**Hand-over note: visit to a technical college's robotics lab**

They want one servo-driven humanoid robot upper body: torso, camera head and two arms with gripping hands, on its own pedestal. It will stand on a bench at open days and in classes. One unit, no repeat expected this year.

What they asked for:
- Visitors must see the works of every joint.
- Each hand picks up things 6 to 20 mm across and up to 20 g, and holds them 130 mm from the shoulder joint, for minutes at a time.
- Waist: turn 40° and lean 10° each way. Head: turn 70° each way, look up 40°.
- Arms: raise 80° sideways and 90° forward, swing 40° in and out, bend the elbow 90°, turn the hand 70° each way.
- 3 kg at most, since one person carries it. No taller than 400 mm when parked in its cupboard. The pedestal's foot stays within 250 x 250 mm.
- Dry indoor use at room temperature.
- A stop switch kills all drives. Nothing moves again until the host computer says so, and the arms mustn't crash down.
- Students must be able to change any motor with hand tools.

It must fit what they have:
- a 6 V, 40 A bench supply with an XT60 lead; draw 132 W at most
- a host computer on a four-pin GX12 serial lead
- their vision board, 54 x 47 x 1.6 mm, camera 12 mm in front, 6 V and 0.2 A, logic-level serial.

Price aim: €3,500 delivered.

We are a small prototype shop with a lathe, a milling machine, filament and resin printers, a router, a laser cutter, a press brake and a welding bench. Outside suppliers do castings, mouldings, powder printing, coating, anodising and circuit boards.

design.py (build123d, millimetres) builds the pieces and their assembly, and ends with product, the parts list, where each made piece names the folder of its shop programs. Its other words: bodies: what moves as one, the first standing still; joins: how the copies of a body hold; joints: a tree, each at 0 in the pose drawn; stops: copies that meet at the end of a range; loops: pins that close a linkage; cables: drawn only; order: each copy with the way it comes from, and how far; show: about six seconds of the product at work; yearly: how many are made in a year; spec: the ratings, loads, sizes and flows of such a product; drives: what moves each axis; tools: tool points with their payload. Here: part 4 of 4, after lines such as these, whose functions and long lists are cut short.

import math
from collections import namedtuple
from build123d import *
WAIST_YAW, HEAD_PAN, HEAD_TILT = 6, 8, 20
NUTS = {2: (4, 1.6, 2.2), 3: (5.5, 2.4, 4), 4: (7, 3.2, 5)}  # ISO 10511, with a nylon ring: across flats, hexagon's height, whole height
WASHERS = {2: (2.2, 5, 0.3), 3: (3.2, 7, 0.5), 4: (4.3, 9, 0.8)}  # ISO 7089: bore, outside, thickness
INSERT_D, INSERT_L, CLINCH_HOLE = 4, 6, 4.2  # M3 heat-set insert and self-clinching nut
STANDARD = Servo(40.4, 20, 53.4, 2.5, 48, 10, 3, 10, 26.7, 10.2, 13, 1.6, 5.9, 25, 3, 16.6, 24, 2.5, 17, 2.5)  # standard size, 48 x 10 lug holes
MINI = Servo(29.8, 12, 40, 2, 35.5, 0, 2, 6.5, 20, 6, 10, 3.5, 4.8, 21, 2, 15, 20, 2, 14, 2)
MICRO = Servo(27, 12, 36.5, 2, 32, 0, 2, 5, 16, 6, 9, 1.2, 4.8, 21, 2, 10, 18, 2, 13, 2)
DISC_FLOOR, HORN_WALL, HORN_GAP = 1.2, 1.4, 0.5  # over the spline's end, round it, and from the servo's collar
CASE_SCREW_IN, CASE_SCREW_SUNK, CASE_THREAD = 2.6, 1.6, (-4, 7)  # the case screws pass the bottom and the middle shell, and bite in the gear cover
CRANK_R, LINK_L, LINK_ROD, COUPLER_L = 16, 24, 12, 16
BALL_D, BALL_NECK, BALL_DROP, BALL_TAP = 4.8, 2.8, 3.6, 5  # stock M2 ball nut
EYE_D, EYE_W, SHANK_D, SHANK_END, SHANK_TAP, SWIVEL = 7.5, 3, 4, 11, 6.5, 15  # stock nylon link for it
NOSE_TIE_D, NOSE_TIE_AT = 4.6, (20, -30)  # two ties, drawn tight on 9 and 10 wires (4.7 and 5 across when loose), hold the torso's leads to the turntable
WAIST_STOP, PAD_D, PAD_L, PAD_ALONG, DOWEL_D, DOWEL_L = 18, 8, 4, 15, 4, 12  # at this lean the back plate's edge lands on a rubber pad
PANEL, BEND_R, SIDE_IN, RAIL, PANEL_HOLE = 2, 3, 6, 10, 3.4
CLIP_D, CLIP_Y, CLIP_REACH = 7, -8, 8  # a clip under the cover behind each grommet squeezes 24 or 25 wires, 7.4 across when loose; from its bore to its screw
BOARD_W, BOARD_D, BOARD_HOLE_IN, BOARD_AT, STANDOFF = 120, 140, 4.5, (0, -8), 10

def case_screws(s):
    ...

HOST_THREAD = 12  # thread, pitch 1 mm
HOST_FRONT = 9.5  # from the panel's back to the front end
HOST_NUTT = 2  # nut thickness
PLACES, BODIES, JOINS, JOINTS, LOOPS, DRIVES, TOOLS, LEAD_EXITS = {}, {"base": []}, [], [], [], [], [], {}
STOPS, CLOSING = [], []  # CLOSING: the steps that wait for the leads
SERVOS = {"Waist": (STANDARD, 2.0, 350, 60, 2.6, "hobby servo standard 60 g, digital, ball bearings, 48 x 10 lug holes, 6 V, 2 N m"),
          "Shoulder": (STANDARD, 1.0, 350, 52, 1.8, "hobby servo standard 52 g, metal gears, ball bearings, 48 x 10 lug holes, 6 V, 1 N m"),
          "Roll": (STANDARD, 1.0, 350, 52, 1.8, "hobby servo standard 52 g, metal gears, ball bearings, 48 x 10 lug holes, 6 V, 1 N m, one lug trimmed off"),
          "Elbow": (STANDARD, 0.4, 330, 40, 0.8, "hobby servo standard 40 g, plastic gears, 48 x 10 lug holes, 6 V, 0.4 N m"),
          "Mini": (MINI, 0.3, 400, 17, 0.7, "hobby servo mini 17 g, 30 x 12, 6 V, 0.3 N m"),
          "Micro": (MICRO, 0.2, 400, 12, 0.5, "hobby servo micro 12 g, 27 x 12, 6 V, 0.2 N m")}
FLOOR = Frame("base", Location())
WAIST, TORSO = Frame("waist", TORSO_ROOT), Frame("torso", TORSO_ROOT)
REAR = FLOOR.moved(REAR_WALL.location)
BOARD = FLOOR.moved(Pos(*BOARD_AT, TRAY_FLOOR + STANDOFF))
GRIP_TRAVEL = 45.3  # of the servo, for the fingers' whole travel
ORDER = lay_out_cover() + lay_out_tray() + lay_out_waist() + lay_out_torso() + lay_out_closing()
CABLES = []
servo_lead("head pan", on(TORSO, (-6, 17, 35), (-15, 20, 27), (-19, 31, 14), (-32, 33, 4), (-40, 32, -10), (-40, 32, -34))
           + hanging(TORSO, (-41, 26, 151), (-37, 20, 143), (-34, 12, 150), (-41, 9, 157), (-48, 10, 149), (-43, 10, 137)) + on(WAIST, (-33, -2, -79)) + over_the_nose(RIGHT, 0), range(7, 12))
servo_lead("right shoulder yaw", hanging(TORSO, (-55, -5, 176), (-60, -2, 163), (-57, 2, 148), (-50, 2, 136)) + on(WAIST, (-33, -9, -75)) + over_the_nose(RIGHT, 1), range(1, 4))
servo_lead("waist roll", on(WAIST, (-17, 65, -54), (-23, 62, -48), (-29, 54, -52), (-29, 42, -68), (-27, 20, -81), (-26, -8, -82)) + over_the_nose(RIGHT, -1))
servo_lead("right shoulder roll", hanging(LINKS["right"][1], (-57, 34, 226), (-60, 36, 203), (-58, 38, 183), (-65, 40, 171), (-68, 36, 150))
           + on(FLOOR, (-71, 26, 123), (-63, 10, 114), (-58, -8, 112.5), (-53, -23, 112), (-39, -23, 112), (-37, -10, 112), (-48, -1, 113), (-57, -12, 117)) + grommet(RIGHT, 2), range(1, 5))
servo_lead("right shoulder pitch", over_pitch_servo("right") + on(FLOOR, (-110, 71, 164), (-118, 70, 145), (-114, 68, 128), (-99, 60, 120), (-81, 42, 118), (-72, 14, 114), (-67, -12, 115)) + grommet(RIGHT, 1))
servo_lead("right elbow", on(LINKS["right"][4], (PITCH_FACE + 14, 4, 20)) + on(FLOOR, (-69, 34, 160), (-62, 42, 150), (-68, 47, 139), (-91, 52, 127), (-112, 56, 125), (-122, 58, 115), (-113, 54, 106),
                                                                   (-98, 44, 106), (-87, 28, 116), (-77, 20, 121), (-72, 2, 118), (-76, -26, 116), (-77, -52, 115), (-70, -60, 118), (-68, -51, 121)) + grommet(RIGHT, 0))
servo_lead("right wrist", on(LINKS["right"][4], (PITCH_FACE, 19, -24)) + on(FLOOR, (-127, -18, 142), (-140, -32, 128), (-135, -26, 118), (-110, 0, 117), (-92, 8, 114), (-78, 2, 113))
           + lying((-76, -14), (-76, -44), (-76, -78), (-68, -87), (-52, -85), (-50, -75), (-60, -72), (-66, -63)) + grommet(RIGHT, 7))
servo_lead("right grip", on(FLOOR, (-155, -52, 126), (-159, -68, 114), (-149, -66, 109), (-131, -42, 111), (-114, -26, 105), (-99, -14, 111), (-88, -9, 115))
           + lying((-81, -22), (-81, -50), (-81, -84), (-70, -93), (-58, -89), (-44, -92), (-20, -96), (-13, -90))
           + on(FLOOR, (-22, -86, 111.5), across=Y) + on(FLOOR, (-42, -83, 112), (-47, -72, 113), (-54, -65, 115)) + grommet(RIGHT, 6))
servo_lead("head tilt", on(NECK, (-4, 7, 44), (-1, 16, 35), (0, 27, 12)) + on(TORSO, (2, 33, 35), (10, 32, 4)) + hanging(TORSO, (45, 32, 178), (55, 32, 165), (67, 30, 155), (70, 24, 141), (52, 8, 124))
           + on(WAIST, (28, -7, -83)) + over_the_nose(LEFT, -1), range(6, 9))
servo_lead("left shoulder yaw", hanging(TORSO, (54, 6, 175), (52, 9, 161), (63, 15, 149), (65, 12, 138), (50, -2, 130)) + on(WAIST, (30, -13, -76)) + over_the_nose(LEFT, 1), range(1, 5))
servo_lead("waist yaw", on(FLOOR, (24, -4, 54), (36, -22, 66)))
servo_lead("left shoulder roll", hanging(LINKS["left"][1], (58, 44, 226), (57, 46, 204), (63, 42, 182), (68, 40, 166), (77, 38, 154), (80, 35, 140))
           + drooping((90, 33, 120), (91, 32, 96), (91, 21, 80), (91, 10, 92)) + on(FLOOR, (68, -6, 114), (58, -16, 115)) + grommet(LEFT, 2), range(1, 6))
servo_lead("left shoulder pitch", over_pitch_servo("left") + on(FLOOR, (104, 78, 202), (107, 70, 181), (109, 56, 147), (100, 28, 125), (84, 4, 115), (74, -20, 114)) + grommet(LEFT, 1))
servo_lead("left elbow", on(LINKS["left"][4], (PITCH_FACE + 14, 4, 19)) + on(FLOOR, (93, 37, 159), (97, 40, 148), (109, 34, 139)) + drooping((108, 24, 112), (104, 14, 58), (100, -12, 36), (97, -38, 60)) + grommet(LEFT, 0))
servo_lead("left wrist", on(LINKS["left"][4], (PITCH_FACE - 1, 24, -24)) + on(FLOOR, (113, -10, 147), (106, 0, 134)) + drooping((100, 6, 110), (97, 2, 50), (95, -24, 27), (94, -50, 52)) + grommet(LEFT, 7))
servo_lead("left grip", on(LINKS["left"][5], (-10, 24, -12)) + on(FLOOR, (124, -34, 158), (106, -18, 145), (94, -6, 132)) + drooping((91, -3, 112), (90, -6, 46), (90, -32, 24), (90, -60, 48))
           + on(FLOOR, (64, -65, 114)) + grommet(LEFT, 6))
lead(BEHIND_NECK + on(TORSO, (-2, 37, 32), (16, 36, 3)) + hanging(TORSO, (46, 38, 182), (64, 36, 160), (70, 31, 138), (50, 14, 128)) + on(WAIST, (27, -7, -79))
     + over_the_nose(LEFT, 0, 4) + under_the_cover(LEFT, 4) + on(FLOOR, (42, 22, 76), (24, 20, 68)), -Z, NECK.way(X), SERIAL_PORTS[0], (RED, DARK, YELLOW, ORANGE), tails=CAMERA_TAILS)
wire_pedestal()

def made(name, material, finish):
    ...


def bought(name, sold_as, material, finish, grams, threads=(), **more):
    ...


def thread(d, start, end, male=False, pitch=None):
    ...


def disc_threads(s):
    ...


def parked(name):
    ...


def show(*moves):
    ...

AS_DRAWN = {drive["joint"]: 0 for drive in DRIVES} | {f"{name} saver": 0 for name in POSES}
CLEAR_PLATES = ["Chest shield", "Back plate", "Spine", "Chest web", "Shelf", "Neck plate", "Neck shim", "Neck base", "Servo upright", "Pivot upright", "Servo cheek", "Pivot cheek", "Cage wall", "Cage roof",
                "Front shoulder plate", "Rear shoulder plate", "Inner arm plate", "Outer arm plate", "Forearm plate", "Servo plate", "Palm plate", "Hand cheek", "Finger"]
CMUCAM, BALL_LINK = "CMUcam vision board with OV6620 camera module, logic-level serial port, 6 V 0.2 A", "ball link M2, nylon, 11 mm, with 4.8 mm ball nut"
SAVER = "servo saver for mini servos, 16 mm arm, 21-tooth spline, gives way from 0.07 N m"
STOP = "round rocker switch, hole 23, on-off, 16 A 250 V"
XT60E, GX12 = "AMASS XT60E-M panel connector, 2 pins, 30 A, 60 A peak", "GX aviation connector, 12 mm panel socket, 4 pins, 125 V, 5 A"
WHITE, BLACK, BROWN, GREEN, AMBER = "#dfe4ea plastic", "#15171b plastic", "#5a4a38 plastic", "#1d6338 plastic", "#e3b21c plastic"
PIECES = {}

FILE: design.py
for entry in [
    *[made(name, "acrylic", "clear") for name in CLEAR_PLATES],
    made("Cage floor", "PET", "clear"),  # tough under its countersunk screws; bonded with two-part acrylic adhesive
    made("Pitch mount", "PET", "clear"),  # tough round its heat-set inserts
    made("Bearing hub", "acrylic", "#b9c2ca plastic"),  # clear stock, frosted by turning
    *[made(name, "acetal (POM)", BLACK) for name in ("Lug spacer", "Arm spacer")],
    made("Knuckle bush", "acetal (POM)", WHITE),
    made("Slim spacer", "aluminium 6061-T6", "black anodised aluminium"),
    made("Stop pad", "rubber", "black rubber"),
    *[made(name, "brass C360", "brass") for name in ("Finger spacer", "Crank sleeve")],
    *[made(name, "aluminium 5052-H32", "aluminium") for name in ("Finger coupler", "Spindle washer")],
    *[made(name, "aluminium 6061-T6", "aluminium") for name in ("Pivot plate", "Pivot sleeve", "Yaw pivot", "Tilt sleeve", "Tie rod", "Bell crank", "Bearing spacer", "Turntable",
                                                               "Yaw spindle", "Yaw housing", "Yaw post", "Yaw mount", "Pedestal rail", "Nut strip")],
    *[made(name, "stainless steel 303", "stainless steel") for name in ("Hand pin", "Waist axle")],
    made("Waist block", "phenolic laminate", BROWN),
    *[made(name, "polycarbonate", "clear") for name in ("Waist jaw", "Side panel")],  # they show the waist's works; the jaw's bearings are bonded with epoxy, since retaining compound crazes it
    *[made(name, "aluminium 5052-H32", "#d9e4ec paint") for name in ("Pedestal cover", "Pedestal tray")],
    made("Controller board", "FR4", GREEN),
    *[bought(f"{kind} servo case", sold_as, "pa6, glass-filled", BLACK, grams - 1,
             [thread(2, *[(x, y, z) for z in CASE_THREAD]) for x, y in case_screws(s) if s is STANDARD]) for kind, (s, _, _, grams, _, sold_as) in SERVOS.items()],
    *[bought(f"{kind} servo output", sold_as, "brass", "brass", 1, [thread(s.screw, (0, 0, s.face - DISC_FLOOR), (0, 0, s.face - DISC_FLOOR - 5.6))]) for kind, (s, *_, sold_as) in SERVOS.items()],
    bought("Tapped disc", "servo disc 24 mm, 25-tooth spline, 4 x M2.5", "aluminium", "#d5dbe2 paint", 3, disc_threads(STANDARD)),
    bought("Plain disc", "servo disc 24 mm, 25-tooth spline, 4 holes 2.7", "aluminium", "#d5dbe2 paint", 3),
    bought("Mini disc", "servo disc 20 mm, 21-tooth spline, 4 x M2", "aluminium", "#d5dbe2 paint", 1.7, disc_threads(MINI)),
    bought("Micro disc", "servo disc 18 mm, 21-tooth spline, 4 x M2", "aluminium", "#d5dbe2 paint", 1.3, disc_threads(MICRO)),
    bought("Saver hub", SAVER, "pa6, glass-filled", WHITE, 0.5),
    bought("Servo arm", SAVER, "pa6, glass-filled", WHITE, 1),
    bought("Link end", BALL_LINK, "pa6", BLACK, 0.2, [thread(2, (SHANK_END, 0, 0), (SHANK_END - SHANK_TAP, 0, 0))]),
    bought("Link ball", BALL_LINK, "brass", "nickel", 0.5, [thread(2, (0, 0, BALL_DROP), (0, 0, BALL_DROP - BALL_TAP))]),
    bought("Vision board", CMUCAM, "FR4", GREEN, 7.5),
    bought("Vision parts", CMUCAM, "pa6", BLACK, 7),
    bought("Vision pins", CMUCAM, "brass, tinned", "tin", 1.7),
    bought("Vision header pins", CMUCAM, "brass, gold plated", "brass", 0.3),
    bought("Vision serial socket", CMUCAM, "pa6", "#737b7e plastic", 0.7),
    bought("Vision power socket", CMUCAM, "pa6", WHITE, 0.3),
    bought("Vision serial plug", "crimp housing 2 x 3, 2.54 pitch, polarised, for the CMUcam's serial socket", "pa6", "#737b7e plastic", 0.6),
    bought("Vision power plug", "crimp housing, 2 contacts, polarised, for the CMUcam's power socket", "pa6", WHITE, 0.3),
    bought("Camera board", CMUCAM, "FR4", "#2a7358 plastic", 4),
    bought("Camera lens", CMUCAM, "abs", BLACK, 5),
    bought("Camera glass", CMUCAM, "glass", "clear", 0.1),
    bought("Camera jumper", CMUCAM, "pa6", "#d8232e plastic", 0.1),
    bought("Grommet", "rubber grommet for a 25 mm hole, 25 x 19, 2 mm panel", "rubber", "black rubber", 2.99, flexible=True),
    bought("Power socket shell", XT60E, "pa6", AMBER, 3.5),
    bought("Power socket pins", XT60E, "brass, gold plated", "brass", 2.5),
    bought("Supply header", "AMASS XT60-M connector for boards, 30 A, 60 A peak", "pa6", AMBER, 3.5),
    bought("Supply plug", "AMASS XT60-F cable connector, 30 A, 60 A peak", "pa6", AMBER, 3.5),
    bought("Host socket shell", GX12, "zinc alloy, nickel plated", "nickel", 5.2, [thread(HOST_THREAD, (0, 0, 0), (0, 0, HOST_FRONT), True, 1)]),
    bought("Host socket insert", GX12, "phenolic", "black plastic", 0.6),
    bought("Host socket pins", GX12, "brass, silver plated", "brass", 0.4),
    bought("Host socket nut", GX12, "brass, nickel plated", "nickel", 1.0, [thread(HOST_THREAD, (0, 0, PANEL), (0, 0, PANEL + HOST_NUTT), pitch=1)]),
    *[bought(f"{kind} header", f"Molex KK 254 header, {ways} pins, upright, 4 A", "pa6", WHITE, 0.15 * ways) for kind, ways in (("Stop", 2), ("Servo", 3), ("Serial", 4))],
    *[bought(f"{kind} plug", f"Molex KK 254 crimp housing, {ways} contacts, polarised, 4 A", "pa6", WHITE, 0.2 * ways) for kind, ways in (("Stop", 2), ("Servo", 3), ("Serial", 4))],
    bought("Stop switch body", STOP, "pa6", "black plastic", 6),
    bought("Stop switch rocker", STOP, "pc", "red plastic", 2.5),
    bought("Cable clip", f"nylon P-clip {CLIP_D} mm, 10 wide, M4, black", "pa6", "black plastic", 0.7, flexible=True),
    bought("Nose tie", f"black nylon cable tie with an M4 screw eye, 3.6 x 150, 180 N, closed to {NOSE_TIE_D} mm", "pa66", "black plastic", 0.5),
    bought("Standoff", "hexagon standoff M3 x 10, female-female, 5.5 across flats, brass", "brass", "brass", 1.76, [thread(3, (0, 0, z), (0, 0, STANDOFF / 2)) for z in (0, STANDOFF)]),
    {"Foot": {"bought": "FOOT 12x3"}, "Cap screw M4x30": {"bought": "ISO4762 M4x30"}, "Cap screw M2x35": {"bought": "ISO4762 M2x35", "finish": "zinc steel"}},
    bought("Case screw M2x30", "pan head case screw M2 x 30, as it comes in a standard servo", "steel", "zinc steel", 0.7, [thread(2, (0, 0, -20), (0, 0, -30), True)]),
    {"Link rod": {"bought": f"ROD M2x{LINK_ROD}"}, "Stop dowel": {"bought": f"ISO2338 {DOWEL_D}x{DOWEL_L}"}, "Insert": {"bought": f"INSERT M3x{INSERT_L}"}, "Clinch nut": {"bought": "CLINCH M3"}},
    {f"Washer M{d}": {"bought": f"ISO7089 M{d}"} for d in WASHERS},
    {f"Nut M{d}": {"bought": f"ISO10511 M{d}"} for d in NUTS},
    # Screws on plastic are only snug (M3 0.15 N m, M2 0.05). Those in metal threads have a nylon locking patch, since liquid locker crazes acrylic; their names omit it
    {name: {"bought": f"ISO10642 {name.split()[-1]}", "finish": "zinc steel"} for name in PLACES if name.startswith("Sunk screw")},
    {name: {"bought": f"ISO7380 {name.split()[-1]}", "finish": "zinc steel"} for name in PLACES if name.startswith("Button screw")},
    {name: {"bought": f"BEARING {name.split()[1]}"} for name in PLACES if name.startswith("Bearing") and name.endswith("ring")},
    {name: {"bought": f"ISO7045 {name.split()[-1]}"} for name in PLACES if name.startswith("Screw")},
    {name: {"bought": f"ISO7045 {name.split()[-1]}", "finish": "blackened steel"} for name in PLACES if name.startswith("Disc screw")},
]:
    PIECES.update(entry)

product = {
    "name": "Humanoid upper body",
    "yearly": 1,
    "pieces": PIECES,
    "bodies": BODIES,
    "joins": JOINS,
    "joints": JOINTS,
    "stops": STOPS,
    "loops": LOOPS,
    "drives": DRIVES,
    "tools": TOOLS,
    # Supply: 6 V 40 A from a bench unit into the XT60 panel plug (30 A), by two 4 mm2 wires to the XT60 header J1, and through the 25 A blade fuse F1.
    # Servo rail, 6 V, 21.4 A with all sixteen stalled: from F1 through the 30 A relay K1, and a resettable fuse against shorts for each channel (2.6, 2 or 1.1 A), to the sixteen headers.
    # Stall cut-off: each servo returns through a shunt (50 or 200 milliohm), which U1 reads through the multiplexers U3 and U4. It drops K1 when a channel's mean current
    # stays over two thirds of its stall current for 0.5 s, or over half for 10 s.
    # Auxiliary rail, 6 V 0.4 A: from F1 through the resettable fuse F2; then through the series diode D5 to the camera, and through D1 and the stop switch (header J2) to K1's coil, which U1 switches with Q1.
    # Logic rail, 5 V 0.1 A: regulator U2, behind F2, a series diode D3 of its own and 1000 uF. A reversed supply passes neither diode, and K1 stays open.
    # Each servo has its own MOSFET bridge and potentiometer, and one three-wire lead (pulse, 6 V, ground; 0.33 mm2; 2.6 A stalled at most), lengthened to reach a 4 A header.
    # U1 makes the pulses, 0.5 to 2.5 ms for 180 degrees:
    #   J3 to J10: head pan, right shoulder yaw, waist roll, right shoulder roll, right shoulder pitch, right elbow, right wrist, right grip
    #   J11 to J18: head tilt, left shoulder yaw, waist yaw, left shoulder roll, left shoulder pitch, left elbow, left wrist, left grip
    # Camera: four wires from J19, 6 V and ground to the plug in its power socket, two serial lines to the plug in its serial socket.
    # Host: four wires (reset, ground, two serial lines) from the GX12 socket to J20.
    # The stop switch drops K1, which cuts the servo rail. U1 sees that through a divider and turns Q1 off, so neither the switch nor a returning supply restarts the robot.
    # K1's back contact shorts the dead rail through R37, 0.47 ohm. The motors, turned by the arms' weight, feed it through their bridges' diodes, and so an arm sinks
    # instead of falling: at 170 degrees a second at most, and 130 where it lands (about 0.01 J, against 0.29 unbraked). There are no holding brakes, outside encoders or fans.
    "cables": CABLES,
    "order": ORDER,
    "show": show(
        (1.3, {"head pan": -45, "head tilt": -25, "waist yaw": -25, "right shoulder yaw": -45, "right shoulder roll": 65, "right elbow": 35, "left shoulder roll": 25, "left elbow": -30}),
        (1, {"right wrist": 60, "right grip": GRIP_TRAVEL, "right elbow": -15, "right shoulder pitch": 30, "waist roll": 10}),
        (1.4, {"head pan": 40, "head tilt": 15, "waist yaw": 20, "waist roll": -8, "right shoulder roll": 10, "right wrist": -40, "right grip": 0, "left shoulder yaw": -35,
               "left shoulder roll": 25, "left shoulder pitch": 30, "left elbow": -55, "left wrist": -70}),
        (0.7, {"left grip": GRIP_TRAVEL, "left elbow": -20}),
        (1.3, AS_DRAWN | {"waist yaw": -WAIST_YAW} | parked("right") | parked("left")),
        (1, AS_DRAWN)),
    "spec": {"grams": 2700, "volts": 6, "watts": 132},
}
